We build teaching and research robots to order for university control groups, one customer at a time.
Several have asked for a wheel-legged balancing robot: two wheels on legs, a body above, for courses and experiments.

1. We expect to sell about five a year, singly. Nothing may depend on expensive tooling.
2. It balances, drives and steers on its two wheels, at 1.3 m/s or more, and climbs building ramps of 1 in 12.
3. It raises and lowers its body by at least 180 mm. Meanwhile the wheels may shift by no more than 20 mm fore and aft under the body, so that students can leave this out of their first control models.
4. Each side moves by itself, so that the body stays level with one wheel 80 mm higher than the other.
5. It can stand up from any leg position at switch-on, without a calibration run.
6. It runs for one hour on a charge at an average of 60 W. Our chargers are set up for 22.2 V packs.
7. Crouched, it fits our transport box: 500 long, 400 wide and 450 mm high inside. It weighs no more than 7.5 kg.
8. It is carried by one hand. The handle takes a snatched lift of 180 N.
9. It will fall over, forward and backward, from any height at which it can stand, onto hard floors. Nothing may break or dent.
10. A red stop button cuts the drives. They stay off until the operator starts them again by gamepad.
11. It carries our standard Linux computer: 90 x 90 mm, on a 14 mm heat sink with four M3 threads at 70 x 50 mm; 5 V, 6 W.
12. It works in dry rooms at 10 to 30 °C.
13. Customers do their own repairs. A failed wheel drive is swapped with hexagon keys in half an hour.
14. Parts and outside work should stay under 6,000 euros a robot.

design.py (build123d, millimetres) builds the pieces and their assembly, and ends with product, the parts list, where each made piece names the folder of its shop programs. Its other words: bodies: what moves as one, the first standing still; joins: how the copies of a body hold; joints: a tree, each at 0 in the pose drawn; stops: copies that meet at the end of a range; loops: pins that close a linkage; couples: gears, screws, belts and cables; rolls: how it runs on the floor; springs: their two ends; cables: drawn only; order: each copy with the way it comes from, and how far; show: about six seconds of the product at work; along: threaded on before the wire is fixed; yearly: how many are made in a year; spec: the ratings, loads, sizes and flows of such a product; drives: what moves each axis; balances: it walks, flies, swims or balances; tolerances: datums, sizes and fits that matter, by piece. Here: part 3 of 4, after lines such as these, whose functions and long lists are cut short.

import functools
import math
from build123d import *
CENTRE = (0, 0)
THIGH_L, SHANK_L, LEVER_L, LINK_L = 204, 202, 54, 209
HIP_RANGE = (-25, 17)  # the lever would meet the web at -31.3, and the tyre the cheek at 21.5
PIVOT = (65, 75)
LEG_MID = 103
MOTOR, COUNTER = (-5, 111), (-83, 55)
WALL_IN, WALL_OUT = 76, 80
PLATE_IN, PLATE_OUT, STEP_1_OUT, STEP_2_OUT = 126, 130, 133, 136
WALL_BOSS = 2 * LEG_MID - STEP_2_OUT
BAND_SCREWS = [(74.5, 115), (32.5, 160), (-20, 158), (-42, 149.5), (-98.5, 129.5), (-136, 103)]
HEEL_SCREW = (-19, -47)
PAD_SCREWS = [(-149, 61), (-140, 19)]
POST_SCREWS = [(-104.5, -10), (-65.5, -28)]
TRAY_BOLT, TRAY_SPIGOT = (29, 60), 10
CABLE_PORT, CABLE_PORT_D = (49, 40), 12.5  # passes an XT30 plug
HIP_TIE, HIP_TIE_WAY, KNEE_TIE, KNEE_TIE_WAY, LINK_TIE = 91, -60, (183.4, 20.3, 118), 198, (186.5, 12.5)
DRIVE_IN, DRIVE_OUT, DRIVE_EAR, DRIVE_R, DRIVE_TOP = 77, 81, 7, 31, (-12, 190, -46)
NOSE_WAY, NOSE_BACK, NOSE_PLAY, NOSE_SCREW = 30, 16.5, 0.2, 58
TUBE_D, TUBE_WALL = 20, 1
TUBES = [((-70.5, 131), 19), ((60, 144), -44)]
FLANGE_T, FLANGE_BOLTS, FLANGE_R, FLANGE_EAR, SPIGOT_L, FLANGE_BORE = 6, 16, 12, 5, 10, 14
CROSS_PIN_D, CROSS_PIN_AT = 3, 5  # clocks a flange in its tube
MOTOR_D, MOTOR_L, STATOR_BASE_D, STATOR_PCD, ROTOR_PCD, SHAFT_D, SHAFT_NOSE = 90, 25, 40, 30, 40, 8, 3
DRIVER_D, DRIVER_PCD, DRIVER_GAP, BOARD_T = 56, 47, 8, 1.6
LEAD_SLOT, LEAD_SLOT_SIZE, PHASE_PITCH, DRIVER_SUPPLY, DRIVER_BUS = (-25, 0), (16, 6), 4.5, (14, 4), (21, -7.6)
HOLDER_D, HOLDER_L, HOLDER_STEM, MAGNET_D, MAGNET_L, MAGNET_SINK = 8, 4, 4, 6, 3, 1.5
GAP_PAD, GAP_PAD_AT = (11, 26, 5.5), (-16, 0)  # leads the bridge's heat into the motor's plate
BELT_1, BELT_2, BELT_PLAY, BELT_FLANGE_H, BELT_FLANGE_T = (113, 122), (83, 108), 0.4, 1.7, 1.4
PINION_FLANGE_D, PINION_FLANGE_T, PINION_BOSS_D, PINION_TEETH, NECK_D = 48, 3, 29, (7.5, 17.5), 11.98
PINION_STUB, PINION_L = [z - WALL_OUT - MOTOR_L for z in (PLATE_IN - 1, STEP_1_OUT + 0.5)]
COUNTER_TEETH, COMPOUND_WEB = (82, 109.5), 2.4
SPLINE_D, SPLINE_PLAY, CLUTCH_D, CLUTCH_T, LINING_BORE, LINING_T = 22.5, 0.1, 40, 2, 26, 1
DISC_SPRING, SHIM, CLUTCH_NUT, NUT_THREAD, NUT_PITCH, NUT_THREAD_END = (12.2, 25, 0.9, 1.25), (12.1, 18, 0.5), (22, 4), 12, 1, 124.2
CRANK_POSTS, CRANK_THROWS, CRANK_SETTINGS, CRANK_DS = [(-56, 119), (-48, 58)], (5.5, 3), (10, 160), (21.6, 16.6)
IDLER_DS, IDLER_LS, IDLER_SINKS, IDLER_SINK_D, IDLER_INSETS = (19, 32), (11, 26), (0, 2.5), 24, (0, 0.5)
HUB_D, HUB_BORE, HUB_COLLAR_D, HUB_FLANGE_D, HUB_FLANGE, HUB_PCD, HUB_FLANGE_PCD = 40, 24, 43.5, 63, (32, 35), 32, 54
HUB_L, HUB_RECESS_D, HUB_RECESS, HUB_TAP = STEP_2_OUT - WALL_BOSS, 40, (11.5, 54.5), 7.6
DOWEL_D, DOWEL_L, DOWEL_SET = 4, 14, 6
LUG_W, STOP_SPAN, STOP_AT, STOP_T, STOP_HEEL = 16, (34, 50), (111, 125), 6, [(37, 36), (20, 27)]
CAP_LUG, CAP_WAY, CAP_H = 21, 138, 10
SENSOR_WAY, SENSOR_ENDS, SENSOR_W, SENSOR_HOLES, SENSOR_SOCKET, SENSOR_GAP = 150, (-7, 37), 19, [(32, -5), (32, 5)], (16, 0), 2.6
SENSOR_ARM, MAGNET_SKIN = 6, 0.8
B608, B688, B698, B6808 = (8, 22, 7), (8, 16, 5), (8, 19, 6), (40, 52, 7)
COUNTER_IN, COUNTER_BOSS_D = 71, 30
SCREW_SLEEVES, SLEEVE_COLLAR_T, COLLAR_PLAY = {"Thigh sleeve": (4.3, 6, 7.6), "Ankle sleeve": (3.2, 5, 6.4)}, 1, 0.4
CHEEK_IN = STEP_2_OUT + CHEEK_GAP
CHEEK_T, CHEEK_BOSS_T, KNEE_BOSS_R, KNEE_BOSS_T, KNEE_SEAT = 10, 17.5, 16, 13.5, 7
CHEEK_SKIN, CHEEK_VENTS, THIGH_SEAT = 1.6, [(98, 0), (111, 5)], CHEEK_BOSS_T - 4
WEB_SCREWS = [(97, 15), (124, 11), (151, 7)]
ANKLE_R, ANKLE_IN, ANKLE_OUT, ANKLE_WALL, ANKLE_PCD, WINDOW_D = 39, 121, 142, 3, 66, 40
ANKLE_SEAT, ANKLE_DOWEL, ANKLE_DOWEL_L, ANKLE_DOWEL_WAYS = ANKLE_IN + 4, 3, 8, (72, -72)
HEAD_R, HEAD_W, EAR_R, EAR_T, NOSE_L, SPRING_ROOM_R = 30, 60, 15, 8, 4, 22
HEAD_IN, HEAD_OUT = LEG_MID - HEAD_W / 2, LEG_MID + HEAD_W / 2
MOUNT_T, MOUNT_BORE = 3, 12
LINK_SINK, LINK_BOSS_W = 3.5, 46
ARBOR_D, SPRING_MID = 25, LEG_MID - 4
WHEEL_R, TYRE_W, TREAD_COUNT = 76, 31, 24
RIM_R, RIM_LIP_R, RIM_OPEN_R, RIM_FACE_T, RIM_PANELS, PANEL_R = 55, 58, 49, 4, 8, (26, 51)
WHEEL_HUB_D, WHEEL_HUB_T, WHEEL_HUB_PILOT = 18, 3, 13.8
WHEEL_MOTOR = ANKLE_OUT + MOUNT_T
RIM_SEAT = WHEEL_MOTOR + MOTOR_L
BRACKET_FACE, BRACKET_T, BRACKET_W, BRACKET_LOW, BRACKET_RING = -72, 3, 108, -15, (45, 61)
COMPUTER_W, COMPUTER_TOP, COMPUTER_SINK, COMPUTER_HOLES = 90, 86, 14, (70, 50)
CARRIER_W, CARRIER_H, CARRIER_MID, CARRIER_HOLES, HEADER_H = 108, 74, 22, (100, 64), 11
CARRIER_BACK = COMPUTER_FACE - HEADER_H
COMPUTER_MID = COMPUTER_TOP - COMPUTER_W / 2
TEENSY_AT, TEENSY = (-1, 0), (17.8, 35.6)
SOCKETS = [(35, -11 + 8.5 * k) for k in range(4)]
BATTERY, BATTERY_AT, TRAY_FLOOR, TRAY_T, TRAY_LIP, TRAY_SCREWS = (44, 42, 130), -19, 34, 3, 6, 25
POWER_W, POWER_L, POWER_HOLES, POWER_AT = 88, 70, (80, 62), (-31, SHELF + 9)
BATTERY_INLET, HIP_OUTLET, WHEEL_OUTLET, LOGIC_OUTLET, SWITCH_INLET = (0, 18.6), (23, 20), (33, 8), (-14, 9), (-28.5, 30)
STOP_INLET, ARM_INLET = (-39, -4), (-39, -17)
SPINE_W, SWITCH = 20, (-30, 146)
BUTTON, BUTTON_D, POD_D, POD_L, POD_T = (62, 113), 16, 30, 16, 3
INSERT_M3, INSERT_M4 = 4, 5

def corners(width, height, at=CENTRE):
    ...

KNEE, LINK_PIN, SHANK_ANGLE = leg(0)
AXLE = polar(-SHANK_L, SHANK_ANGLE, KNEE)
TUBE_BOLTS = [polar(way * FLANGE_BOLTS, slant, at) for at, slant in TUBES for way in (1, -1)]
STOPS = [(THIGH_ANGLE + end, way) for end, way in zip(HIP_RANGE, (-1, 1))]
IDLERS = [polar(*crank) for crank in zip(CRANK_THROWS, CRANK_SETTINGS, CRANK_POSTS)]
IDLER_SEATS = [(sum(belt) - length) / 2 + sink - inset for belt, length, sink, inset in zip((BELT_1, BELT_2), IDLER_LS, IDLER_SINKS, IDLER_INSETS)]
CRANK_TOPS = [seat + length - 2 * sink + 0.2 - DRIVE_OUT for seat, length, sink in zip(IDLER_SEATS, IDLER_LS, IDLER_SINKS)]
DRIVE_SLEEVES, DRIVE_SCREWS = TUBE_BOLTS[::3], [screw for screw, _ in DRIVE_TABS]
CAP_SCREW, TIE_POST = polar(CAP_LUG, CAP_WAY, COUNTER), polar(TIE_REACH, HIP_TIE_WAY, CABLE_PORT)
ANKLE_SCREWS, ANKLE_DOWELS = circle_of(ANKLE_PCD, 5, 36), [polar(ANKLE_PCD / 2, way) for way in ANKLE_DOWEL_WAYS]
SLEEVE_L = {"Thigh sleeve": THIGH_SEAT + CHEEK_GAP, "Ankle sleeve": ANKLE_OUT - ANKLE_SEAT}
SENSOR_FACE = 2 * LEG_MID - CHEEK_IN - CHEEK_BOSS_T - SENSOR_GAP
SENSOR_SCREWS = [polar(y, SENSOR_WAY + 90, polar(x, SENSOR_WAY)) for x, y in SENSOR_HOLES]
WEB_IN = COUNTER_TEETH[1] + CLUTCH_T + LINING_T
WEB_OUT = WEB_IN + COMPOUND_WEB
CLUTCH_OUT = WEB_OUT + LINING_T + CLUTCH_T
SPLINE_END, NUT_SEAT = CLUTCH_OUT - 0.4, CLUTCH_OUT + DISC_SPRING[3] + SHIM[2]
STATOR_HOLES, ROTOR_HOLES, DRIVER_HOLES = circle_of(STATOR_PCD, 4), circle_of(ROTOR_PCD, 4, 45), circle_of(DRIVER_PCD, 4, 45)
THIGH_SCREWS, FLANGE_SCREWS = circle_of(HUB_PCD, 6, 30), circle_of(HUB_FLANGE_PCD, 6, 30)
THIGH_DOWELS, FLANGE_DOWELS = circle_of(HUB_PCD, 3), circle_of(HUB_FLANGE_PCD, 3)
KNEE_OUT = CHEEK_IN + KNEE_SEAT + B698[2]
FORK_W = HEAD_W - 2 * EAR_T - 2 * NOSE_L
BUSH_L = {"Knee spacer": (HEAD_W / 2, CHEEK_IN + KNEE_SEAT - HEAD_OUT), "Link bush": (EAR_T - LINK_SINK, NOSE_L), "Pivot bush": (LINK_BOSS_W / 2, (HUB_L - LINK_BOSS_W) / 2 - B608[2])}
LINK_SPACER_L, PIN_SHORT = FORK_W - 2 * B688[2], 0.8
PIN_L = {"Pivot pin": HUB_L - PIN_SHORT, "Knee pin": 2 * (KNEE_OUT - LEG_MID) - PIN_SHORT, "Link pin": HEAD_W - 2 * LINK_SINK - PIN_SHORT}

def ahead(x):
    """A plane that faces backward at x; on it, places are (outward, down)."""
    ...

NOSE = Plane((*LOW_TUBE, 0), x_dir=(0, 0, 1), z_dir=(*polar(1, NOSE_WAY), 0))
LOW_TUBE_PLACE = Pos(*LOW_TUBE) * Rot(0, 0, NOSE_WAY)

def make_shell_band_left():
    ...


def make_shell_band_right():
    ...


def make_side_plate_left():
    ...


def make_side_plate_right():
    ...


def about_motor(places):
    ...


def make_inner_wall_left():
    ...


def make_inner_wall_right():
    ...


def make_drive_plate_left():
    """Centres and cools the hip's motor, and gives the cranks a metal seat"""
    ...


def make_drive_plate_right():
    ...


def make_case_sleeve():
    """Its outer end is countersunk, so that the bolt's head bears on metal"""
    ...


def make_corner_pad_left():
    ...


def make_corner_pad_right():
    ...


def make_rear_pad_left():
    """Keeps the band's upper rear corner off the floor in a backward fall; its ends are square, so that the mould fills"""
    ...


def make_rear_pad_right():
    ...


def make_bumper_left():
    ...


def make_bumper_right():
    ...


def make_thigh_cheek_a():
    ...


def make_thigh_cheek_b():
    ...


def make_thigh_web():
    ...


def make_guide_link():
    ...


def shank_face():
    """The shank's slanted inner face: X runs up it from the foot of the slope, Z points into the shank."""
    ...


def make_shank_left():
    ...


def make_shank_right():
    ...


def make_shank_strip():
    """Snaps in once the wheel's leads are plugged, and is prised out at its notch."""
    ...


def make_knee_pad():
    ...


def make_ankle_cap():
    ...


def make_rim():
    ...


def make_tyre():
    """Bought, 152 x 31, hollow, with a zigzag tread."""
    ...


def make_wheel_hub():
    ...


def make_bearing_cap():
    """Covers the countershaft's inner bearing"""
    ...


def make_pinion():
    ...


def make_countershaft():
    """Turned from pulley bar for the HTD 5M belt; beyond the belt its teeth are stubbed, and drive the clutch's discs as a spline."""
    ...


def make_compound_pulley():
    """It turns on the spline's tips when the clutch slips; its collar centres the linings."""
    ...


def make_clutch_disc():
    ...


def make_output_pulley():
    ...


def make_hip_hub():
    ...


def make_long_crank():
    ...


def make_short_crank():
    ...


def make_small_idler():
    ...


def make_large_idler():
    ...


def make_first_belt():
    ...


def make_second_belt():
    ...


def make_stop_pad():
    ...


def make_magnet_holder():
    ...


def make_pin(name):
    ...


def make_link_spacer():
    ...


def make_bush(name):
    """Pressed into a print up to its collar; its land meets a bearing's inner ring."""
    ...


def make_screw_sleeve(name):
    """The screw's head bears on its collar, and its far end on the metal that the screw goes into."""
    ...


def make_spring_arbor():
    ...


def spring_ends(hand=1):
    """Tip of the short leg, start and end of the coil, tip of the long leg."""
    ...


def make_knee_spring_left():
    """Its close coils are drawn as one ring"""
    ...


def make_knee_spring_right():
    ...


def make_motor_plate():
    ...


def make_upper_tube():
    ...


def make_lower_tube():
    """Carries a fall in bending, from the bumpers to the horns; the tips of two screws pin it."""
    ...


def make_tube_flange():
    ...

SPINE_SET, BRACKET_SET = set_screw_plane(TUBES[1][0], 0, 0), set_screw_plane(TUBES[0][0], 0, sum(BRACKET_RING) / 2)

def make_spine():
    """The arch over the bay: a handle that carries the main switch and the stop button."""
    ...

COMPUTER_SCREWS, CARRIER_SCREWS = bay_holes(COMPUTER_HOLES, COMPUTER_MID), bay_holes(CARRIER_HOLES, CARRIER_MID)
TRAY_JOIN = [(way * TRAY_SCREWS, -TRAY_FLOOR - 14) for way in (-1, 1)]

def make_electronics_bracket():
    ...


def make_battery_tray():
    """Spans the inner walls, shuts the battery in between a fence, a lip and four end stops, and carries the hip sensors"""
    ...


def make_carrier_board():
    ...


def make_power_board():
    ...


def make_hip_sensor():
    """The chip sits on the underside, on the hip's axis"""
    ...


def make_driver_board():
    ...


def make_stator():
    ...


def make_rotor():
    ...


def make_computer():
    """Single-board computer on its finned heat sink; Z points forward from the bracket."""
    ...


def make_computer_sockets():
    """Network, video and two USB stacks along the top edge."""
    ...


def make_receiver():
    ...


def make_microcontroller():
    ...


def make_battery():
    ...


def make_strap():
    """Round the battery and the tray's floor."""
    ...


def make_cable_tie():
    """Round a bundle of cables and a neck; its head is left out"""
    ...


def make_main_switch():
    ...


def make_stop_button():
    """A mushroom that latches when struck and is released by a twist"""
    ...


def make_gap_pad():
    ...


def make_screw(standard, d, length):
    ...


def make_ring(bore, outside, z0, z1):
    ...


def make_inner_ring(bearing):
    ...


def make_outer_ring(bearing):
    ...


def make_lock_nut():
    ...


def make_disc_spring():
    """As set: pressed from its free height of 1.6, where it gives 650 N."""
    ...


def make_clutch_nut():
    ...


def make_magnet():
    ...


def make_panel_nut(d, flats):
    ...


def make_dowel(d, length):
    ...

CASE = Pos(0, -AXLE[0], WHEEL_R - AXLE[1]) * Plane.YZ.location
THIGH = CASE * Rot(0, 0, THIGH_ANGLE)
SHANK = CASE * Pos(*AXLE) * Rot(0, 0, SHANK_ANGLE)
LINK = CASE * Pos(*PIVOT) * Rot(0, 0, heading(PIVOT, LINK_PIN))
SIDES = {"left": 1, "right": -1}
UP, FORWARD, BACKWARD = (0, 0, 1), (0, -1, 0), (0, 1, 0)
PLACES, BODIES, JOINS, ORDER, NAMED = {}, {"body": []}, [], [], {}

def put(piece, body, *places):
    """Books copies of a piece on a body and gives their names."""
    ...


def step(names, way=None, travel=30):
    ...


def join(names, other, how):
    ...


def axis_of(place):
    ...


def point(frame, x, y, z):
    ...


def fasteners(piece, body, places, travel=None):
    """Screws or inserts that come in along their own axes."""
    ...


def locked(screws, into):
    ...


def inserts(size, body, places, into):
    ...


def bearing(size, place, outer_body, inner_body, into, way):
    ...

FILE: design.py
def build_side(side):
    """One side case with its leg, built up from the inner wall."""
    s = SIDES[side]
    out, back = (s, 0, 0), (-s, 0, 0)
    thigh, shank, link, wheel, rotor, counter = [f"{side} {name}" for name in ("thigh", "shank", "link", "wheel", "rotor", "countershaft")]

    def at(frame, place, z, way=1, turn=0):
        return frame * Pos(*place, s * z) * Rot(0, 0, turn) * Rot(90 - 90 * s * way, 0, 0)

    def each(frame, places, z, way=1):
        return [at(frame, place, z, way) for place in places]

    def motor(frame, place, z, fixed, moving, label):
        stator, bell = put("Motor stator", fixed, at(frame, place, z)), put("Motor rotor", moving, at(frame, place, z))
        holder = join(put("Magnet holder", moving, at(frame, place, z, -1)), bell, "glue")
        magnet = join(put("Magnet", moving, at(frame, place, z - HOLDER_L + MAGNET_SINK, -1)), holder, "glue")
        NAMED[label] = stator + bell
        return [{"group": label, "steps": [step(stator + bell), step(holder, back, 8), step(magnet, back, 5)]}, step([f"@{label}"], out, 60)]

    def drive(frame, place, z, plate, fixed, moving, label):
        """A motor on its plate, with the driver behind it; the phase leads are soldered on the bench. Gives the steps and the board's place."""
        about, face, board = frame * Pos(*place), z - MOUNT_T, z - DRIVER_GAP
        return [step(plate), *motor(frame, place, z, fixed, moving, label), locked(fasteners("Countersunk M4x10", fixed, each(about, STATOR_HOLES, face, -1)), NAMED[label]),
                step(join(put("Gap pad", fixed, at(about, GAP_PAD_AT, face, -1)), plate, "glue"), back, 8), step(put("Board spacer", fixed, *each(about, DRIVER_HOLES, board)), back, 8),
                step(put("Driver board", fixed, at(about, CENTRE, board, -1)), back), locked(fasteners("Cap screw M3x10", fixed, each(about, DRIVER_HOLES, board - BOARD_T, -1)), plate)], at(about, CENTRE, board, -1)

    def idler(k, crank, roller):
        body, post, place, low, high = f"{side} idler {k + 1}", CRANK_POSTS[k], IDLERS[k], IDLER_SEATS[k], DRIVE_OUT + CRANK_TOPS[k]
        roller, crank = put(roller, body, at(CASE, place, low - IDLER_SINKS[k])), put(crank, "body", at(CASE, post, DRIVE_OUT, 1, CRANK_SETTINGS[k]))
        NAMED[body] = roller
        return [step(crank, out, 40), step(put("Washer M6", "body", at(CASE, post, DRIVE_IN, -1)), back, 16), step(put("Lock nut M6", "body", at(CASE, post, DRIVE_IN - 1.6, -1)), back, 16),
                {"group": body, "steps": [step(roller), bearing("688", at(CASE, place, low), body, "body", roller, back), bearing("688", at(CASE, place, high - 0.2, -1), body, "body", roller, out)]},
                step([f"@{body}"], out), locked(fasteners("Button screw M5x10", "body", [at(CASE, place, high)]), crank)]

    def dowels(places, z, way, into):
        return step(join(put("Dowel 4x14", thigh, *each(THIGH, places, z, way)), into, "press"), (s * way, 0, 0), DOWEL_L)

    def bushes(name, frame, place, body, into, half, way=1):
        """A pair of bushes with their collars at half from the leg's middle; way is -1 for those that go in from inside a fork."""
        return [step(join(put(name, body, at(frame, place, LEG_MID + end * half, end * way)), into, "press"), (s * end * way, 0, 0), BUSH_L[name][0] + 2) for end in (-1, 1)]

    def sleeves(name, body, places, into):
        return step(join(put(name, body, *places), into, "press"), axis_of(places[0]), SLEEVE_L[name] + 6)

    def pin_screws(frame, place, body, pin, low, high):
        return [locked(fasteners("Button screw M5x10", body, [at(frame, place, z, way)]), pin) for z, way in ((low, -1), (high, 1))]

    # Inner wall, hip motor and reducer
    wall = put(f"Inner wall {side}", "body", CASE)
    hip_drive, hip_board = drive(CASE, MOTOR, WALL_OUT, put(f"Drive plate {side}", "body", CASE * Pos(*MOTOR, s * DRIVE_IN)), "body", rotor, f"{side} hip motor")
    steps = [step(wall), inserts("M3x4", "body", each(CASE, [CAP_SCREW], WALL_IN, -1), wall), inserts("M4x8", "body", each(CASE, POST_SCREWS, PLATE_IN), wall),
             bearing("6808", at(CASE, CENTRE, WALL_BOSS), "body", thigh, wall, back), bearing("608", at(CASE, PIVOT, WALL_BOSS), "body", link, wall, back),
             bearing("608", at(CASE, COUNTER, COUNTER_IN), "body", counter, wall, back),
             {"group": f"{side} hip drive", "steps": hip_drive}, step([f"@{side} hip drive"], out, 40), step(put("Case sleeve", "body", *each(CASE, TUBE_BOLTS, 0)), out, 10),
             fasteners("Cap screw M3x8", "body", each(CASE, DRIVE_SCREWS, DRIVE_IN - 4, -1)), step(pinion := put("Pinion", rotor, at(CASE, MOTOR, WALL_OUT + MOTOR_L)), out),
             locked(fasteners("Countersunk M3x8", rotor, each(CASE, about_motor(ROTOR_HOLES), WALL_OUT + MOTOR_L + PINION_FLANGE_T)), NAMED[f"{side} hip motor"][1:]),
             *idler(0, "Long crank", "Small idler"), *idler(1, "Short crank", "Large idler")]
    output, hip_hub = put("Output pulley", thigh, at(THIGH, CENTRE, 0)), put("Hip hub", thigh, at(THIGH, CENTRE, WALL_BOSS))
    shaft, compound = [put(name, counter, at(CASE, COUNTER, 0)) for name in ("Countershaft", "Compound pulley")]
    pinned = [step(hip_hub), dowels(THIGH_DOWELS, WALL_BOSS + DOWEL_SET, -1, hip_hub), dowels(THIGH_DOWELS, STEP_2_OUT - DOWEL_SET, 1, hip_hub)]
    # The clutch's nut is set on the bench to slip at 5.3 N m, and locked. The inner disc is bedded in retaining compound, against backlash.
    linings = [join(put("Clutch lining", counter, at(CASE, COUNTER, z)), compound, "glue") for z in (WEB_IN - LINING_T, WEB_OUT)]
    discs = [put("Clutch disc", counter, at(CASE, COUNTER, z)) for z in (COUNTER_TEETH[1], CLUTCH_OUT - CLUTCH_T)]
    clutch = [step(shaft), step(join(discs[0], shaft, "glue"), out), {"group": f"{side} pulley", "steps": [step(compound), step(linings[0], back, 5), step(linings[1], out, 12)]}, step([f"@{side} pulley"], out),
              step(discs[1], out), step(put("Disc spring", counter, at(CASE, COUNTER, CLUTCH_OUT)), out), step(put("Clutch shim", counter, at(CASE, COUNTER, NUT_SEAT - SHIM[2])), out),
              locked(step(put("Clutch nut", counter, at(CASE, COUNTER, NUT_SEAT)), out), shaft)]
    # Hub and pulley are screwed together, reamed through the flange as a pair, and then dowelled.
    # The second belt goes in with the hub, hung on the output pulley: it is too thick to pass between that pulley's flange and the guard.
    steps += [{"group": f"{side} hub", "steps": [step(output), inserts("M3x6", thigh, each(THIGH, FLANGE_SCREWS, WALL_BOSS + HUB_FLANGE[0]), output),
                                                 {"group": f"{side} pinned hub", "steps": pinned}, step([f"@{side} pinned hub"], out, 50), fasteners("Cap screw M3x10", thigh, each(THIGH, FLANGE_SCREWS, WALL_BOSS + HUB_FLANGE[1])),
                                                 dowels(FLANGE_DOWELS, WALL_BOSS + HUB_FLANGE[1] - DOWEL_L, 1, hip_hub),
                                                 {"put": (belt_2 := put("Second belt", "body", CASE * Pos(0, 0, s * sum(BELT_2) / 2))), "in_place": "wound"}]},
              step([f"@{side} hub"], out, 70), {"group": counter, "steps": clutch}, step([f"@{counter}"], out, 60),
              {"put": (belt_1 := put("First belt", "body", CASE * Pos(0, 0, s * sum(BELT_1) / 2))), "in_place": "wound"}, step(pivot := put("Pivot pin", link, at(CASE, PIVOT, LEG_MID)), out, 70)]
    guide = put("Guide link", link, LINK * Pos(0, 0, s * LEG_MID))
    eye, gap = (LINK_L, 0), LINK_SPACER_L / 2
    steps += [{"group": link, "steps": [step(guide), *bushes("Pivot bush", LINK, CENTRE, link, guide, LINK_BOSS_W / 2), bearing("688", at(LINK, eye, LEG_MID - gap, -1), link, shank, guide, back),
                                        step(put("Link spacer", shank, at(LINK, eye, LEG_MID - gap)), out, 40), bearing("688", at(LINK, eye, LEG_MID + gap), link, shank, guide, out)]}, step([f"@{link}"], out, 70)]

    # Shell band and side plate
    band, plate = put(f"Shell band {side}", "body", CASE), put(f"Side plate {side}", "body", CASE)
    pads = join(put("Stop pad", "body", *[at(CASE * Rot(0, 0, angle), (sum(STOP_SPAN) / 2, way * (LUG_W + STOP_T) / 2), sum(STOP_AT) / 2) for angle, way in STOPS]), plate, "glue")
    nose_screw = CASE * NOSE.location * Pos(s * NOSE_SCREW, 0, NOSE_BACK)
    steps += [{"group": f"{side} band", "steps": [step(band), inserts("M3x6", "body", each(CASE, BAND_SCREWS + PAD_SCREWS + [HEEL_SCREW], PLATE_IN), band), inserts("M3x6", "body", [nose_screw], band)]},
              step([f"@{side} band"], out, 120),
              {"group": f"{side} plate", "steps": [step(plate), step(pads, back, 15),
                                                   bearing("6808", at(CASE, CENTRE, STEP_2_OUT, -1), "body", thigh, plate, out), bearing("608", at(CASE, PIVOT, STEP_2_OUT, -1), "body", link, plate, out),
                                                   bearing("608", at(CASE, COUNTER, STEP_1_OUT, -1), "body", counter, plate, out), bearing("608", at(CASE, MOTOR, STEP_1_OUT, -1), "body", rotor, plate, out)]},
              step([f"@{side} plate"], out, 50),
              fasteners("Countersunk M3x10", "body", each(CASE, BAND_SCREWS + PAD_SCREWS, PLATE_OUT)), fasteners("Countersunk M3x16", "body", each(CASE, [HEEL_SCREW], STEP_2_OUT)),
              fasteners("Countersunk M4x12", "body", each(CASE, POST_SCREWS, PLATE_OUT)), *pin_screws(CASE, COUNTER, counter, shaft, COUNTER_IN, STEP_1_OUT), *pin_screws(CASE, PIVOT, link, pivot, WALL_BOSS, STEP_2_OUT),
              locked(fasteners("Button screw M5x10", rotor, [at(CASE, MOTOR, WALL_OUT + MOTOR_L + PINION_L)]), pinion),
              step(join(put(f"Corner pad {side}", "body", CASE), plate, "glue"), (0.7 * s, -0.7, 0)),
              step(join(put(f"Rear pad {side}", "body", CASE), band, "glue"), (0, 0.7, 0.7)),
              step(put("Bearing cap", "body", at(CASE, COUNTER, WALL_IN, -1, CAP_WAY)), back, 15), fasteners("Countersunk M3x14", "body", [at(CASE, CAP_SCREW, WALL_IN - CAP_H, -1)])]

    # Shank, wheel motor and wheel
    knee, pin = (SHANK_L, 0), (SHANK_L + LEVER_L, 0)
    shin = put(f"Shank {side}", shank, SHANK)
    up_shank, rear, face = tuple(Plane(SHANK).x_dir), tuple(-Plane(SHANK).y_dir), shank_face()
    strip = Plane((face.origin.X, 0, s * face.origin.Z), x_dir=(face.x_dir.X, 0, s * face.x_dir.Z), z_dir=(face.z_dir.X, 0, s * face.z_dir.Z))
    rim, spring = put("Rim", wheel, at(SHANK, CENTRE, RIM_SEAT)), put(f"Knee spring {side}", shank, SHANK * Pos(*knee, s * SPRING_MID))
    tyre = join(put("Tyre", wheel, at(SHANK, CENTRE, RIM_SEAT + RIM_FACE_T - TYRE_W / 2 + 0.25)), rim, "press")
    wheel_drive, wheel_board = drive(SHANK, CENTRE, WHEEL_MOTOR, mount := put("Motor plate", shank, at(SHANK, CENTRE, ANKLE_OUT)), shank, wheel, f"{side} wheel motor")
    bell = NAMED[f"{side} wheel motor"][1:]
    wheel_drive.insert(1, step(join(put("Dowel 3x8", shank, *each(SHANK, ANKLE_DOWELS, WHEEL_MOTOR, -1)), mount, "press"), back, ANKLE_DOWEL_L))
    lower = [step(shin), sleeves("Ankle sleeve", shank, each(SHANK, ANKLE_SCREWS, ANKLE_SEAT, -1), shin),
             {"group": f"{side} wheel drive", "steps": wheel_drive}, step([f"@{side} wheel drive"], out), locked(fasteners("Cap screw M3x20", shank, each(SHANK, ANKLE_SCREWS, ANKLE_SEAT, -1)), mount),
             {"group": wheel, "steps": [step(rim), {"put": tyre, "in_place": "opened"}]}, step([f"@{wheel}"], out, 40), locked(fasteners("Countersunk M3x8", wheel, each(SHANK, ROTOR_HOLES, RIM_SEAT + RIM_FACE_T)), bell),
             step(put("Wheel hub", wheel, at(SHANK, CENTRE, RIM_SEAT)), out, 10), locked(fasteners("Countersunk M4x12", wheel, [at(SHANK, CENTRE, RIM_SEAT + RIM_FACE_T + WHEEL_HUB_T)]), bell),
             *([step(join(put("Ankle cap", shank, at(SHANK, CENTRE, ANKLE_IN)), shin, "snap"), back, 12)] if s < 0 else []),
             {"group": f"{side} spring", "steps": [step(put("Spring arbor", shank, at(SHANK, knee, LEG_MID - FORK_W / 2 + 0.3))), step(spring, out, 40)]}, step([f"@{side} spring"], up_shank, 110),
             *bushes("Knee spacer", SHANK, knee, shank, shin, HEAD_W / 2), *bushes("Link bush", SHANK, pin, shank, shin, HEAD_W / 2 - EAR_T, -1),
             step(knee_pin := put("Knee pin", shank, at(SHANK, knee, LEG_MID)), out, 90), step(join(put("Knee pad", shank, SHANK * Pos(*knee, s * LEG_MID)), shin, "glue"), rear, 20)]
    web, faces = put("Thigh web", thigh, THIGH * Pos(0, 0, s * LEG_MID)), ((CHEEK_IN, 1), (2 * LEG_MID - CHEEK_IN, -1))
    lower += [{"group": f"{side} web", "steps": [step(web), *[inserts("M4x8", thigh, each(THIGH, WEB_SCREWS, z, way), web) for z, way in faces]]}, step([f"@{side} web"], tuple(-Plane(THIGH).x_dir), 40)]
    steps += [{"group": f"{side} lower leg", "steps": lower}, step([f"@{side} lower leg"], rear, 80), step(link_pin := put("Link pin", shank, at(SHANK, pin, LEG_MID)), out, 70),
              *pin_screws(SHANK, pin, shank, link_pin, HEAD_IN + LINK_SINK, HEAD_OUT - LINK_SINK)]

    # The thigh's two cheeks close the fork round case and shank
    for z, way in faces:
        toward, label = (s * way, 0, 0), f"{side} cheek {way}"
        cheek = put("Thigh cheek A" if s * way > 0 else "Thigh cheek B", thigh, THIGH * Pos(0, 0, s * z))
        seats = each(THIGH, THIGH_SCREWS, z + way * THIGH_SEAT, way)
        fitted = [step(cheek), bearing("698", at(THIGH, (THIGH_L, 0), z + way * KNEE_SEAT, way), thigh, shank, cheek, toward), sleeves("Thigh sleeve", thigh, seats, cheek)]
        if way < 0:
            fitted.append(step(join(put("Magnet", thigh, at(THIGH, CENTRE, z - CHEEK_BOSS_T + MAGNET_SKIN)), cheek, "glue"), out))
        steps += [{"group": label, "steps": fitted}, step([f"@{label}"], toward), locked(fasteners("Cap screw M4x22", thigh, seats), hip_hub),
                  fasteners("Cap screw M4x12", thigh, each(THIGH, WEB_SCREWS, z + way * (CHEEK_T - 4), way))]
    steps += pin_screws(SHANK, knee, shank, knee_pin, 2 * LEG_MID - KNEE_OUT, KNEE_OUT)
    # The leads are laid and tied last, and the strip shuts them in
    ties = (("body", at(CASE, CABLE_PORT, HIP_TIE, 1, HIP_TIE_WAY), wall), (link, LINK * ahead(LINK_TIE[0]).location * Pos(s * LEG_MID, -LINK_TIE[1]) * Rot(0, 0, 90), guide),
            (shank, SHANK * ahead(KNEE_TIE[0]).location * Pos(s * KNEE_TIE[2], -KNEE_TIE[1]) * Rot(0, 0, 90 + s * (KNEE_TIE_WAY - 90)), shin))
    NAMED[f"{side} leads"] = [*[{"put": join(put("Cable tie", body, place), onto, "tie"), "in_place": "tied"} for body, place, onto in ties],
                              step(join(put("Shank strip", shank, SHANK * strip.location), shin, "snap"), axis_of(SHANK * strip.location * Rot(180, 0, 0)), 14)]
    NAMED[side] = dict(pinion=pinion[0], shaft=shaft[0], compound=compound[0], output=output[0], belt_1=belt_1[0], belt_2=belt_2[0], pads=pads, spring=spring[0], tyre=tyre[0], at=at, boards=(hip_board, wheel_board),
                       band=band, nose_screw=nose_screw, sensor=at(CASE, CENTRE, SENSOR_FACE, -1, SENSOR_WAY))
    return {"group": f"{side} side", "steps": steps}


def facing(x, y, z=0):
    """Upright in the bay: X to the robot's left, Y up, Z forward."""
    return CASE * Plane((x, y, z), x_dir=(0, 0, 1), z_dir=(-1, 0, 0)).location


def on_front(places, x, way=1):
    return [facing(x, -down, z) * Rot(90 - 90 * way, 0, 0) for z, down in places]


COMPUTER, CARRIER = facing(BRACKET_FACE, COMPUTER_MID), facing(CARRIER_BACK, CARRIER_MID)
POWER = CASE * Plane((*POWER_AT, 0), x_dir=(0, 0, 1), z_dir=(0, 1, 0)).location
BATTERY_MID = TRAY_FLOOR + BATTERY[1] / 2
SET_SEATS = [CASE * plane.location * Pos(0, 0, TUBE_D / 2 + 7) for plane in (BRACKET_SET, SPINE_SET)]


def build_bay():
    """Tubes, spine, bracket and tray with the electronics."""
    left, right = (1, 0, 0), (-1, 0, 0)
    bracket, tray, spine = [put(name, "body", CASE) for name in ("Electronics bracket", "Battery tray", "Spine")]
    posts = [POWER * Pos(x, y) for x, y in corners(*POWER_HOLES)]
    ports = COMPUTER * Pos(0, COMPUTER_W / 2, COMPUTER_SINK + BOARD_T)
    computer = put("Computer", "body", COMPUTER)
    sockets = join(put("Computer sockets", "body", ports), computer, "solder")
    carrier = put("Carrier board", "body", CARRIER)
    module = join(put("Microcontroller", "body", CARRIER * Pos(*TEENSY_AT, BOARD_T)), carrier, "solder")
    tubes = [put("Upper tube", "body", CASE * Pos(*place) * Rot(0, 0, slant)) for place, slant in TUBES]
    seats, pod = SET_SEATS, CASE * ahead(BUTTON[0]).location * Pos(0, -BUTTON[1])
    sensors = []
    for side, s in SIDES.items():
        bosses, heads = [[NAMED[side]["at"](CASE, screw, z) for screw in SENSOR_SCREWS] for z in (SENSOR_FACE - BOARD_T, SENSOR_FACE)]
        sensors += [inserts("M3x4", "body", bosses, tray), step(put("Hip sensor", "body", NAMED[side]["sensor"]), (s, 0, 0), 10), fasteners("Cap screw M3x6", "body", heads)]
    steps = [step(bracket), inserts("M3x4", "body", posts, bracket), inserts("M3x4", "body", on_front(CARRIER_SCREWS, CARRIER_BACK), bracket), inserts("M4x6", "body", seats[:1], bracket),
             {"group": "tray", "steps": [step(tray), inserts("M3x6", "body", on_front(TRAY_JOIN, BRACKET_FACE + BRACKET_T), tray),
                                         *[inserts("M4x8", "body", [NAMED[side]["at"](CASE, TRAY_BOLT, WALL_IN + TRAY_SPIGOT)], tray) for side in SIDES], *sensors]},
             step(["@tray"], BACKWARD), fasteners("Countersunk M3x8", "body", on_front(TRAY_JOIN, BRACKET_FACE)),
             {"group": "computer", "steps": [step(computer), step(sockets, FORWARD, 5)]}, step(["@computer"], FORWARD, 40), fasteners("Cap screw M3x8", "body", on_front(COMPUTER_SCREWS, BRACKET_FACE + BRACKET_T, -1)),
             {"group": "carrier", "steps": [step(carrier), step(module, FORWARD, 8)]}, step(["@carrier"], FORWARD), fasteners("Cap screw M3x6", "body", on_front(CARRIER_SCREWS, CARRIER_BACK - BOARD_T)),
             step(join(put("Gamepad receiver", "body", ports * Pos(6.5, 1, 11.5)), sockets, "press"), UP, 14),
             {"put": put("Power board", "body", POWER), "path": [[0, 0, 4], [0, 80, 0]]}, fasteners("Cap screw M3x6", "body", [post * Pos(0, 0, BOARD_T) for post in posts]),
             {"group": "spine", "steps": [step(spine), inserts("M4x6", "body", seats[1:], spine), step(put("Main switch", "body", CASE * Pos(*SWITCH, SPINE_W / 2)), left),
                                          step(put("Switch nut", "body", CASE * Pos(*SWITCH, SPINE_W / 2 - 5.5)), right), step(put("Stop button", "body", pod), BACKWARD),
                                          step(put("Button nut", "body", pod * Pos(0, 0, -POD_T - 2.5)), FORWARD), step(tubes[0], right, 100), step(tubes[1], right, 100)]},
             step(["@spine"], right, 140)]
    for side, s in SIDES.items():
        ends = [NAMED[side]["at"](CASE, place, WALL_IN, -1, slant) for place, slant in TUBES]
        flanges = NAMED[side]["flanges"] = [put("Tube flange", "body", end) for end in ends]
        for end, flange, tube in zip(ends, flanges, tubes):
            across = end * Pos(0, TUBE_D / 2, FLANGE_T + CROSS_PIN_AT) * Rot(90, 0, 0)
            steps += [step(join(flange, tube, "glue"), (s, 0, 0), 15), step(join(put("Dowel 3x20", "body", across), flange, "press"), tuple(Plane(CASE * Rot(0, 0, TUBES[tubes.index(tube)][1])).y_dir), TUBE_D + 2)]
    return {"group": "bay", "steps": steps}


def build_robot():
    sides = {side: build_side(side) for side in SIDES}
    ORDER.extend([build_bay(), step(["@bay"]), sides["left"], step(["@left side"], (1, 0, 0), 80), step(put("Lower tube", "body", CASE * LOW_TUBE_PLACE), (-1, 0, 0), 60),
                  sides["right"], step(["@right side"], (-1, 0, 0), 80)])
    for side in SIDES:
        at, bumper = NAMED[side]["at"], join(put(f"Bumper {side}", "body", CASE), NAMED[side]["band"], "glue")
        ORDER.extend(locked(fasteners("Countersunk M4x60", "body", [at(CASE, place, PLATE_OUT) for place in TUBE_BOLTS[2 * k:2 * k + 2]]), end) for k, end in enumerate(NAMED[side]["flanges"]))
        ORDER.extend([fasteners("Countersunk M4x60", "body", [at(CASE, TRAY_BOLT, STEP_2_OUT)]),
                      fasteners("Cap screw M3x10", "body", [NAMED[side]["nose_screw"]]), step(bumper, tuple(-Plane(CASE * LOW_TUBE_PLACE).x_dir), 50), *NAMED[f"{side} leads"]])
    battery, strap = put("Battery", "body", CASE * Pos(BATTERY_AT, BATTERY_MID)), put("Battery strap", "body", CASE * Pos(BATTERY_AT, BATTERY_MID - TRAY_T / 2))
    ORDER.extend([*[fasteners("Set screw M4x8", "body", [seat * Pos(0, 0, 1)]) for seat in SET_SEATS], {"put": battery, "path": [[0, 0, TRAY_LIP + 0.3], [0, 130, 0]]},
                  {"put": join(join(strap, battery, "tie"), ["Battery tray-1"], "tie"), "in_place": "wound"}])


build_robot()


def copies(name, piece):
    return [place * piece for place in PLACES[name]]


if __name__ == "__main__":
    assembly = Compound(children=[
        *copies("Inner wall left", make_inner_wall_left()),  # Inner wall left
        *copies("Motor stator", make_stator()),  # Motor stator
        *copies("Motor rotor", make_rotor()),  # Motor rotor
        *copies("Magnet holder", make_magnet_holder()),  # Magnet holder
        *copies("Magnet", make_magnet()),  # Magnet
        *copies("Driver board", make_driver_board()),  # Driver board
        *copies("Pinion", make_pinion()),  # Pinion
        *copies("Small idler", make_small_idler()),  # Small idler
        *copies("Long crank", make_long_crank()),  # Long crank
        *copies("Large idler", make_large_idler()),  # Large idler
        *copies("Short crank", make_short_crank()),  # Short crank
        *copies("Output pulley", make_output_pulley()),  # Output pulley
        *copies("Hip hub", make_hip_hub()),  # Hip hub
        *copies("Second belt", make_second_belt()),  # Second belt
        *copies("Compound pulley", make_compound_pulley()),  # Compound pulley
        *copies("Clutch disc", make_clutch_disc()),  # Clutch disc
        *copies("Clutch lining", make_ring(LINING_BORE, CLUTCH_D, 0, LINING_T)),  # Clutch lining
        *copies("Disc spring", make_disc_spring()),  # Disc spring
        *copies("Clutch shim", make_ring(*SHIM[:2], 0, SHIM[2])),  # Clutch shim
        *copies("Clutch nut", make_clutch_nut()),  # Clutch nut
        *copies("First belt", make_first_belt()),  # First belt
        *copies("Countershaft", make_countershaft()),  # Countershaft
        *copies("Drive plate left", make_drive_plate_left()),  # Drive plate left
        *copies("Drive plate right", make_drive_plate_right()),  # Drive plate right
        *copies("Case sleeve", make_case_sleeve()),  # Case sleeve
        *copies("Gap pad", make_gap_pad()),  # Gap pad
        *copies("Pivot bush", make_bush("Pivot bush")),  # Pivot bush
        *copies("Link bush", make_bush("Link bush")),  # Link bush
        *copies("Pivot pin", make_pin("Pivot pin")),  # Pivot pin
        *copies("Guide link", make_guide_link()),  # Guide link
        *copies("Link spacer", make_link_spacer()),  # Link spacer
        *copies("Shell band left", make_shell_band_left()),  # Shell band left
        *copies("Side plate left", make_side_plate_left()),  # Side plate left
        *copies("Stop pad", make_stop_pad()),  # Stop pad
        *copies("Corner pad left", make_corner_pad_left()),  # Corner pad left
        *copies("Rear pad left", make_rear_pad_left()),  # Rear pad left
        *copies("Shank left", make_shank_left()),  # Shank left
        *copies("Rim", make_rim()),  # Rim
        *copies("Knee spring left", make_knee_spring_left()),  # Knee spring left
        *copies("Tyre", make_tyre()),  # Tyre
        *copies("Motor plate", make_motor_plate()),  # Motor plate
        *copies("Board spacer", make_ring(3.2, 6, 0, DRIVER_GAP - MOUNT_T)),  # Board spacer
        *copies("Shank strip", make_shank_strip()),  # Shank strip
        *copies("Wheel hub", make_wheel_hub()),  # Wheel hub
        *copies("Spring arbor", make_spring_arbor()),  # Spring arbor
        *copies("Knee pin", make_pin("Knee pin")),  # Knee pin
        *copies("Knee pad", make_knee_pad()),  # Knee pad
        *copies("Thigh web", make_thigh_web()),  # Thigh web
        *copies("Link pin", make_pin("Link pin")),  # Link pin
        *copies("Thigh cheek A", make_thigh_cheek_a()),  # Thigh cheek A
        *copies("Knee spacer", make_bush("Knee spacer")),  # Knee spacer
        *copies("Thigh sleeve", make_screw_sleeve("Thigh sleeve")),  # Thigh sleeve
        *copies("Ankle sleeve", make_screw_sleeve("Ankle sleeve")),  # Ankle sleeve
        *copies("Thigh cheek B", make_thigh_cheek_b()),  # Thigh cheek B
        *copies("Cable tie", make_cable_tie()),  # Cable tie
        *copies("Inner wall right", make_inner_wall_right()),  # Inner wall right
        *copies("Shell band right", make_shell_band_right()),  # Shell band right
        *copies("Side plate right", make_side_plate_right()),  # Side plate right
        *copies("Corner pad right", make_corner_pad_right()),  # Corner pad right
        *copies("Rear pad right", make_rear_pad_right()),  # Rear pad right
        *copies("Shank right", make_shank_right()),  # Shank right
        *copies("Knee spring right", make_knee_spring_right()),  # Knee spring right
        *copies("Ankle cap", make_ankle_cap()),  # Ankle cap
        *copies("Lower tube", make_lower_tube()),  # Lower tube
        *copies("Electronics bracket", make_electronics_bracket()),  # Electronics bracket
        *copies("Battery tray", make_battery_tray()),  # Battery tray
        *copies("Hip sensor", make_hip_sensor()),  # Hip sensor
        *copies("Spine", make_spine()),  # Spine
        *copies("Computer", make_computer()),  # Computer
        *copies("Computer sockets", make_computer_sockets()),  # Computer sockets
        *copies("Carrier board", make_carrier_board()),  # Carrier board
        *copies("Microcontroller", make_microcontroller()),  # Microcontroller
        *copies("Upper tube", make_upper_tube()),  # Upper tube
        *copies("Gamepad receiver", make_receiver()),  # Gamepad receiver
        *copies("Power board", make_power_board()),  # Power board
        *copies("Stop button", make_stop_button()),  # Stop button
        *copies("Button nut", make_panel_nut(BUTTON_D, 19)),  # Button nut
        *copies("Main switch", make_main_switch()),  # Main switch
        *copies("Switch nut", make_panel_nut(12, 14)),  # Switch nut
        *copies("Tube flange", make_tube_flange()),  # Tube flange
        *copies("Bumper left", make_bumper_left()),  # Bumper left
        *copies("Bumper right", make_bumper_right()),  # Bumper right
        *copies("Battery", make_battery()),  # Battery
        *copies("Battery strap", make_strap()),  # Battery strap
        *copies("Bearing 608 inner", make_inner_ring(B608)),  # Bearing 608 inner
        *copies("Bearing 608 outer", make_outer_ring(B608)),  # Bearing 608 outer

        *copies("Bearing 6808 inner", make_inner_ring(B6808)),  # Bearing 6808 inner
        *copies("Bearing 6808 outer", make_outer_ring(B6808)),  # Bearing 6808 outer
        *copies("Bearing 688 inner", make_inner_ring(B688)),  # Bearing 688 inner
        *copies("Bearing 688 outer", make_outer_ring(B688)),  # Bearing 688 outer
        *copies("Bearing 698 inner", make_inner_ring(B698)),  # Bearing 698 inner
        *copies("Bearing 698 outer", make_outer_ring(B698)),  # Bearing 698 outer
        *copies("Bearing cap", make_bearing_cap()),  # Bearing cap
        *copies("Button screw M5x10", make_screw("ISO7380", 5, 10)),  # Button screw M5x10
        *copies("Cap screw M3x10", make_screw("ISO4762", 3, 10)),  # Cap screw M3x10
        *copies("Cap screw M3x20", make_screw("ISO4762", 3, 20)),  # Cap screw M3x20
        *copies("Cap screw M3x6", make_screw("ISO4762", 3, 6)),  # Cap screw M3x6
        *copies("Cap screw M3x8", make_screw("ISO4762", 3, 8)),  # Cap screw M3x8
        *copies("Cap screw M4x12", make_screw("ISO4762", 4, 12)),  # Cap screw M4x12
        *copies("Cap screw M4x22", make_screw("ISO4762", 4, 22)),  # Cap screw M4x22
        *copies("Countersunk M3x10", make_screw("ISO10642", 3, 10)),  # Countersunk M3x10
        *copies("Countersunk M3x14", make_screw("ISO10642", 3, 14)),  # Countersunk M3x14
        *copies("Countersunk M3x16", make_screw("ISO10642", 3, 16)),  # Countersunk M3x16
        *copies("Countersunk M3x8", make_screw("ISO10642", 3, 8)),  # Countersunk M3x8
        *copies("Countersunk M4x10", make_screw("ISO10642", 4, 10)),  # Countersunk M4x10
        *copies("Countersunk M4x12", make_screw("ISO10642", 4, 12)),  # Countersunk M4x12
        *copies("Countersunk M4x60", make_screw("ISO10642", 4, 60)),  # Countersunk M4x60
        *copies("Dowel 3x8", make_dowel(ANKLE_DOWEL, ANKLE_DOWEL_L)),  # Dowel 3x8
        *copies("Dowel 3x20", make_dowel(CROSS_PIN_D, TUBE_D)),  # Dowel 3x20
        *copies("Dowel 4x14", make_dowel(DOWEL_D, DOWEL_L)),  # Dowel 4x14
        *copies("Insert M3x4", make_ring(3, INSERT_M3, -4, 0)),  # Insert M3x4
        *copies("Insert M3x6", make_ring(3, INSERT_M3, -6, 0)),  # Insert M3x6
        *copies("Insert M4x6", make_ring(4, INSERT_M4, -6, 0)),  # Insert M4x6
        *copies("Insert M4x8", make_ring(4, INSERT_M4, -8, 0)),  # Insert M4x8
        *copies("Lock nut M6", make_lock_nut()),  # Lock nut M6
        *copies("Set screw M4x8", make_screw("ISO4026", 4, 8)),  # Set screw M4x8
        *copies("Washer M6", make_ring(6.4, 12, 0, 1.6)),  # Washer M6
    ])


def made(material, finish, *names):
    return {name: {"folder": name.lower().replace(" ", "_"), "material": material, "finish": finish} for name in names}


def handed(*names):
    return [f"{name} {side}" for name in names for side in SIDES]


def female(d, pitch, places, z0, z1):
    return [{"male": False, "d": d, "pitch": pitch, "from": [x, y, z0], "to": [x, y, z1]} for x, y in places]


BLUE, BLACK = "#12b5ea paint", "#141418 paint"
STANDARDS = {"Cap screw": "ISO4762", "Button screw": "ISO7380", "Countersunk": "ISO10642", "Set screw": "ISO4026", "Insert": "INSERT", "Washer": "ISO7089", "Lock nut": "ISO7040"}
OUTRUNNER = "outrunner motor 8108, 105 rpm/V, 24 V 20 A peak"
COMPUTER_NAME = "single-board computer with heat sink, 90 x 90, 5 V 6 W"
PIECES = {
    **made("PA12", BLUE, *handed("Shell band", "Shank"), "Guide link", "Rim"),
    **made("PA12", BLACK, *handed("Side plate", "Inner wall"), "Thigh cheek A", "Thigh cheek B", "Thigh web", "Shank strip", "Ankle cap", "Spine", "Electronics bracket", "Battery tray"),
    **made("foam", "#141418 rubber", *handed("Corner pad", "Rear pad", "Bumper"), "Knee pad"),
    **made("PA12", "dark grey plastic", "Compound pulley", "Output pulley"),
    **made("PETG", "black plastic", "Spring arbor", "Bearing cap"),
    **made("aluminium 6061-T6", "aluminium", "Pinion", "Countershaft", "Hip hub", "Long crank", "Short crank", "Small idler", "Magnet holder", "Wheel hub", "Motor plate",
           "Case sleeve", "Link spacer", *BUSH_L, *SCREW_SLEEVES),
    **made("acetal (POM)", "white plastic", "Large idler"),
    **made("aluminium 6061-T6", "black anodised aluminium", "Tube flange", "Clutch disc", *handed("Drive plate")),
    **made("aluminium 6063-T6", "white paint", "Upper tube"),
    **made("aluminium 6061-T6", "white paint", "Lower tube"),
    **made("stainless steel 303", "stainless steel", *PIN_L),
    **made("spring steel", "blackened steel", *handed("Knee spring")),
    **made("rubber NBR", "black rubber", "Stop pad"),
    **made("FR4", "black plastic", "Carrier board", "Power board", "Driver board", "Hip sensor"),
    **{name: {"bought": f"{STANDARDS[kind]} {name.split()[-1]}", **({} if kind == "Insert" else {"finish": "stainless steel"})} for name in PLACES for kind in STANDARDS if name.startswith(kind + " M")},
    **{f"Bearing {size} {ring}": {"bought": f"BEARING {size}"} for size in (608, 688, 698) for ring in ("inner", "outer")},
    **{f"Bearing 6808 {ring}": {"bought": "ball bearing 6808-ZZ, 40 x 52 x 7", "material": "bearing steel 100Cr6", "finish": "steel", "grams": grams} for ring, grams in (("inner", 12), ("outer", 21))},
    "Motor stator": {"bought": OUTRUNNER, "material": "steel", "finish": "#2a1c18 paint", "grams": 150, "threads": female(4, 0.7, STATOR_HOLES, 0, 8)},
    "Motor rotor": {"bought": OUTRUNNER, "material": "aluminium", "finish": "black anodised aluminium", "grams": 95,
                    "threads": female(3, 0.5, ROTOR_HOLES, MOTOR_L, 18.5) + female(4, 0.7, [CENTRE], MOTOR_L + SHAFT_NOSE, MOTOR_L + SHAFT_NOSE - 10)},
    **{name: {"bought": f"ISO2338 {name.split()[-1]}", "finish": "steel"} for name in ("Dowel 3x8", "Dowel 3x20", "Dowel 4x14")},
    "Clutch lining": {"bought": "friction lining 40 x 26 x 1, organic, for torque limiters", "material": "bakelite", "finish": "#6b5236 plastic", "grams": 1.3},
    "Disc spring": {"bought": "disc spring DIN 2093 B 25, 25 x 12.2 x 0.9, free height 1.6", "material": "spring steel", "finish": "blackened steel", "grams": 2.6},
    "Clutch shim": {"bought": "shim washer DIN 988 12 x 18 x 0.5", "material": "steel", "finish": "steel", "grams": 0.55},
    "Clutch nut": {"bought": "slotted lock nut DIN 981 KM 1, M12 x 1", "material": "steel", "finish": "steel", "grams": 7, "threads": female(NUT_THREAD, NUT_PITCH, [CENTRE], 0, CLUTCH_NUT[1])},
    "Gap pad": {"bought": "thermal gap pad 11 x 26 x 5.5, 6 W/mK, self-adhesive", "material": "silicone", "finish": "#8a8f98 rubber", "grams": 4},
    "Magnet": {"bought": "MAGNET 6x3"},  # magnetised across its diameter
    "First belt": {"bought": "timing belt HTD 438-3M-9", "material": "rubber CR", "finish": "black rubber", "grams": 10},
    "Second belt": {"bought": "timing belt HTD 425-5M-25", "material": "rubber CR", "finish": "black rubber", "grams": 40},
    "Tyre": {"bought": "tyre 152 x 31", "material": "rubber NR", "finish": "#26262b rubber", "grams": 135},
    "Board spacer": {"bought": "spacer 6 x 3.2 x 5", "material": "PA6", "finish": "white plastic", "grams": 0.1},
    "Computer": {"bought": COMPUTER_NAME, "material": "aluminium", "finish": "#16161a paint", "grams": 180, "threads": female(3, 0.5, corners(*COMPUTER_HOLES), 0, 7)},
    "Computer sockets": {"bought": COMPUTER_NAME, "material": "steel", "finish": "nickel", "grams": 18},
    "Gamepad receiver": {"bought": "USB receiver 2.4 GHz, 5 V 0.2 W", "material": "ABS", "finish": "#4a5468 plastic", "grams": 5},
    "Microcontroller": {"bought": "Teensy 4.0 module, 5 V 0.5 W", "material": "FR4", "finish": "#1f6e5c plastic", "grams": 5},
    "Battery": {"bought": "lithium-polymer battery 6S 22.2 V 3000 mAh with built-in protection board and thermistor, XT60 lead", "material": "PVC", "finish": "#202024 plastic", "grams": 450},
    "Battery strap": {"bought": "hook-and-loop strap 20 x 250", "material": "fabric", "finish": "black fabric", "grams": 5},
    "Cable tie": {"bought": "cable tie 2.5 x 100", "material": "PA6", "finish": "black plastic", "grams": 0.3},
    "Main switch": {"bought": "latching push button switch M12, 30 V 1 A", "material": "PA6", "finish": "white plastic", "grams": 8,
                    "threads": [{"male": True, "d": 12, "pitch": 0.75, "from": [0, 0, 0], "to": [0, 0, -12]}]},
    "Switch nut": {"bought": "panel nut M12 x 0.75", "material": "brass", "finish": "nickel", "grams": 1.5, "threads": female(12, 0.75, [CENTRE], 0, 2.5)},
    "Stop button": {"bought": "emergency stop switch M16, mushroom, twist release, normally closed, 30 V 1 A", "material": "PA6", "finish": "#d8222a plastic", "grams": 16,
                    "threads": [{"male": True, "d": BUTTON_D, "pitch": 1, "from": [0, 0, 0], "to": [0, 0, -12]}]},
    "Button nut": {"bought": "panel nut M16 x 1", "material": "PA6", "finish": "black plastic", "grams": 0.5, "threads": female(BUTTON_D, 1, [CENTRE], 0, 2.5)},
}
PIECES["Countershaft"]["threads"] = [{"male": True, "d": NUT_THREAD, "pitch": NUT_PITCH, "from": [0, 0, NUT_THREAD_END], "to": [0, 0, SPLINE_END + 1.5 * NUT_PITCH]}]
PIECES["Hip hub"]["threads"] = female(4, 0.7, THIGH_SCREWS, 0, HUB_TAP) + female(4, 0.7, THIGH_SCREWS, HUB_L, HUB_L - HUB_TAP)


def hinge(name, on, place, s, **more):
    return {"name": name, "type": "hinge", "on": on, "moves": more.pop("moves", name), "at": point(CASE, *place, s * more.pop("z", LEG_MID)), "axis": [1, 0, 0], **more}


JOINTS, LOOPS, COUPLES, DRIVES, STOP_LIST, SPRINGS = [], [], [], [], [], []
for side, s in SIDES.items():
    parts, hip = NAMED[side], f"{side} hip"
    # The hip's stops set the whole leg's travel, 208 mm: knee and link follow it through the loop, which stays 7.8 degrees of hip short of its dead centre
    JOINTS += [hinge(hip, "body", CENTRE, s, moves=f"{side} thigh", range=list(HIP_RANGE)), hinge(f"{side} knee", f"{side} thigh", KNEE, s, moves=f"{side} shank"),
               hinge(f"{side} link", "body", PIVOT, s), hinge(f"{side} wheel", f"{side} shank", AXLE, s, z=WHEEL_MOTOR + MOTOR_L / 2),
               hinge(f"{side} countershaft", "body", COUNTER, s), hinge(f"{side} rotor", "body", MOTOR, s),
               hinge(f"{side} idler 1", "body", IDLERS[0], s, z=sum(BELT_1) / 2), hinge(f"{side} idler 2", "body", IDLERS[1], s, z=sum(BELT_2) / 2)]
    LOOPS += [{"between": [f"{side} link", f"{side} shank"], "at": point(CASE, *LINK_PIN, s * LEG_MID), "axis": [1, 0, 0]}]
    COUPLES += [{"follows": f"{side} countershaft", "drive": hip, "between": [parts["shaft"], parts["output"]], "belt": parts["belt_2"]},
                {"follows": f"{side} rotor", "drive": f"{side} countershaft", "between": [parts["pinion"], parts["compound"]], "belt": parts["belt_1"]},
                {"follows": f"{side} idler 1", "drive": f"{side} rotor", "between": [NAMED[f"{side} idler 1"][0], parts["pinion"]], "belt": parts["belt_1"], "crossed": True},
                {"follows": f"{side} idler 2", "drive": hip, "between": [NAMED[f"{side} idler 2"][0], parts["output"]], "belt": parts["belt_2"], "crossed": True}]
    # 0.08 N m/A and 9 A rated; the belts pass 90%. The hips' drivers stop at 16 A, where the belts carry 87 N of the 100 and 353 N of the 447 allowed.
    # In a landing or on a stop pad the clutch slips before the rotor's inertia overloads them: at 22 N m of the hip they carry 92 N and 416 N.
    # The wheels take 20 A, and the controller holds them to 1.5 m/s. Without power nothing brakes, and the robot falls on its pads.
    # Nothing is homed: the hip's own sensor tells its angle at power-up, through a stop and after the clutch has slipped; the rotor's sensor gives the fine part.
    DRIVES += [{"joint": hip, "by": NAMED[f"{side} hip motor"], "rated": 10, "peak": 18, "speed": 840, "brake": False},
               {"joint": f"{side} wheel", "by": NAMED[f"{side} wheel motor"], "rated": 0.7, "peak": 1.6, "speed": 1150, "brake": False}]
    STOP_LIST += [{"joint": hip, "at": end, "between": [parts["output"], pad]} for end, pad in zip(HIP_RANGE, parts["pads"])]
    tips = [point(SHANK, SHANK_L + tip.X, tip.Y, s * SPRING_MID + tip.Z) for tip in spring_ends(s)[::3]]
    SPRINGS += [{"copy": parts["spring"], "from": [f"{side} shank", tips[0]], "to": [f"{side} thigh", tips[1]]}]


def lead(d, finishes, route, across=(1, 0, 0)):
    """A cable, or a pair side by side, that rounds each corner of its route; a corner is (body, frame, x, y, z)."""
    spots = [(frame * Pos(*place)).position for _, frame, *place in route]
    legs = [b - a for a, b in zip(spots, spots[1:])]
    room = [leg.length / (1 if k in (0, len(legs) - 1) else 2) for k, leg in enumerate(legs)]
    stations = [(route[0][0], spots[0], legs[0].normalized())]
    for k in range(1, len(spots)):
        reach = min(room[k - 1:k + 1]) if k < len(legs) else 0
        for way, leg in zip((-1, 1), legs[k - 1:k + 1]):
            spot = spots[k] + leg.normalized() * (way * reach)
            # Across a joint it hangs free until it has rounded the next corner
            if (spot - stations[-1][1]).length > 1 and (way > 0 or route[k][0] == route[k - 1][0]):
                stations.append((route[k][0], spot, leg.normalized()))
    cables = [{"d": d, "finish": finish, "through": []} for finish in finishes]
    across = Vector(across)
    for body, spot, way in stations:
        across = (across - way * across.dot(way)).normalized()
        for k, cable in enumerate(cables):
            centre = spot + across * (1.05 * d * (k - (len(cables) - 1) / 2))
            cable["through"].append([body, [round(v, 2) for v in centre], [round(v, 3) for v in way]])
    return cables


def on(body, frame, *places, s=1):
    return [(body, frame, x, y, s * z) for x, y, z in places]


RED_BLACK, XH_TOP, PH_TOP, XT30_TOP = ("#d8222a rubber", "black rubber"), BOARD_T + 7, BOARD_T + 6, BOARD_T + 10
XH_PITCH, PH_PITCH = 2.5, 2
# The 5 V pair takes the first two ways of its plugs, and the four-core lead the next four on the carrier
LOGIC_FROM, LOGIC_TO, ARM_TO = [(x + ways * XH_PITCH, y) for (x, y), ways in ((LOGIC_OUTLET, -0.5), (SOCKETS[3], -2.5), (SOCKETS[3], 0.5))]
SUPPLY_PLUG, BUS_PLUG = (*DRIVER_SUPPLY, BOARD_T + 2.6), (*DRIVER_BUS, BOARD_T + 2.1)
ORANGE_YELLOW = ("#f07820 plastic", "#f0d030 plastic")
CABLES = [*lead(3.5, RED_BLACK, on("body", CASE, (BATTERY_AT + BATTERY[0] / 2, 62, 30), (34, 62, 30)) + on("body", POWER, (0, 65, BOARD_T + 4), (*BATTERY_INLET, BOARD_T + 4))),
          *lead(1.4, RED_BLACK, on("body", CASE, (*SWITCH, -SPINE_W / 2), (*SWITCH, -18), (-30, 134, -18)) + on("body", POWER, (*SWITCH_INLET, 21), (*SWITCH_INLET, XH_TOP)), BACKWARD),
          *lead(1.4, RED_BLACK, on("body", CASE, (BUTTON[0] - 26, BUTTON[1], 0), (22, BUTTON[1], 0), (4, 127, -8), (-20, 125, -18)) + on("body", POWER, (*STOP_INLET, 24), (*STOP_INLET, PH_TOP)), UP),
          *lead(1.5, ORANGE_YELLOW, on("body", POWER, (*LOGIC_FROM, XH_TOP), (*LOGIC_FROM, 17))
                + on("body", CASE, (-66, 113, -22), (-100, 103, -24), (-120, 98, -60), (-120, 70, -70), (-120, 46, -42), (-121, 39, 3)) + on("body", CARRIER, (*LOGIC_TO, 22), (*LOGIC_TO, XH_TOP))),
          *lead(2.2, ["black rubber"], on("body", POWER, (*ARM_INLET, XH_TOP), (*ARM_INLET, 17)) + on("body", CASE, (-72, 112, -48), (-108, 84, -52), (-116, 56, -20), (-118, 46, 18))
                + on("body", CARRIER, (*ARM_TO, 20), (*ARM_TO, XH_TOP)))]
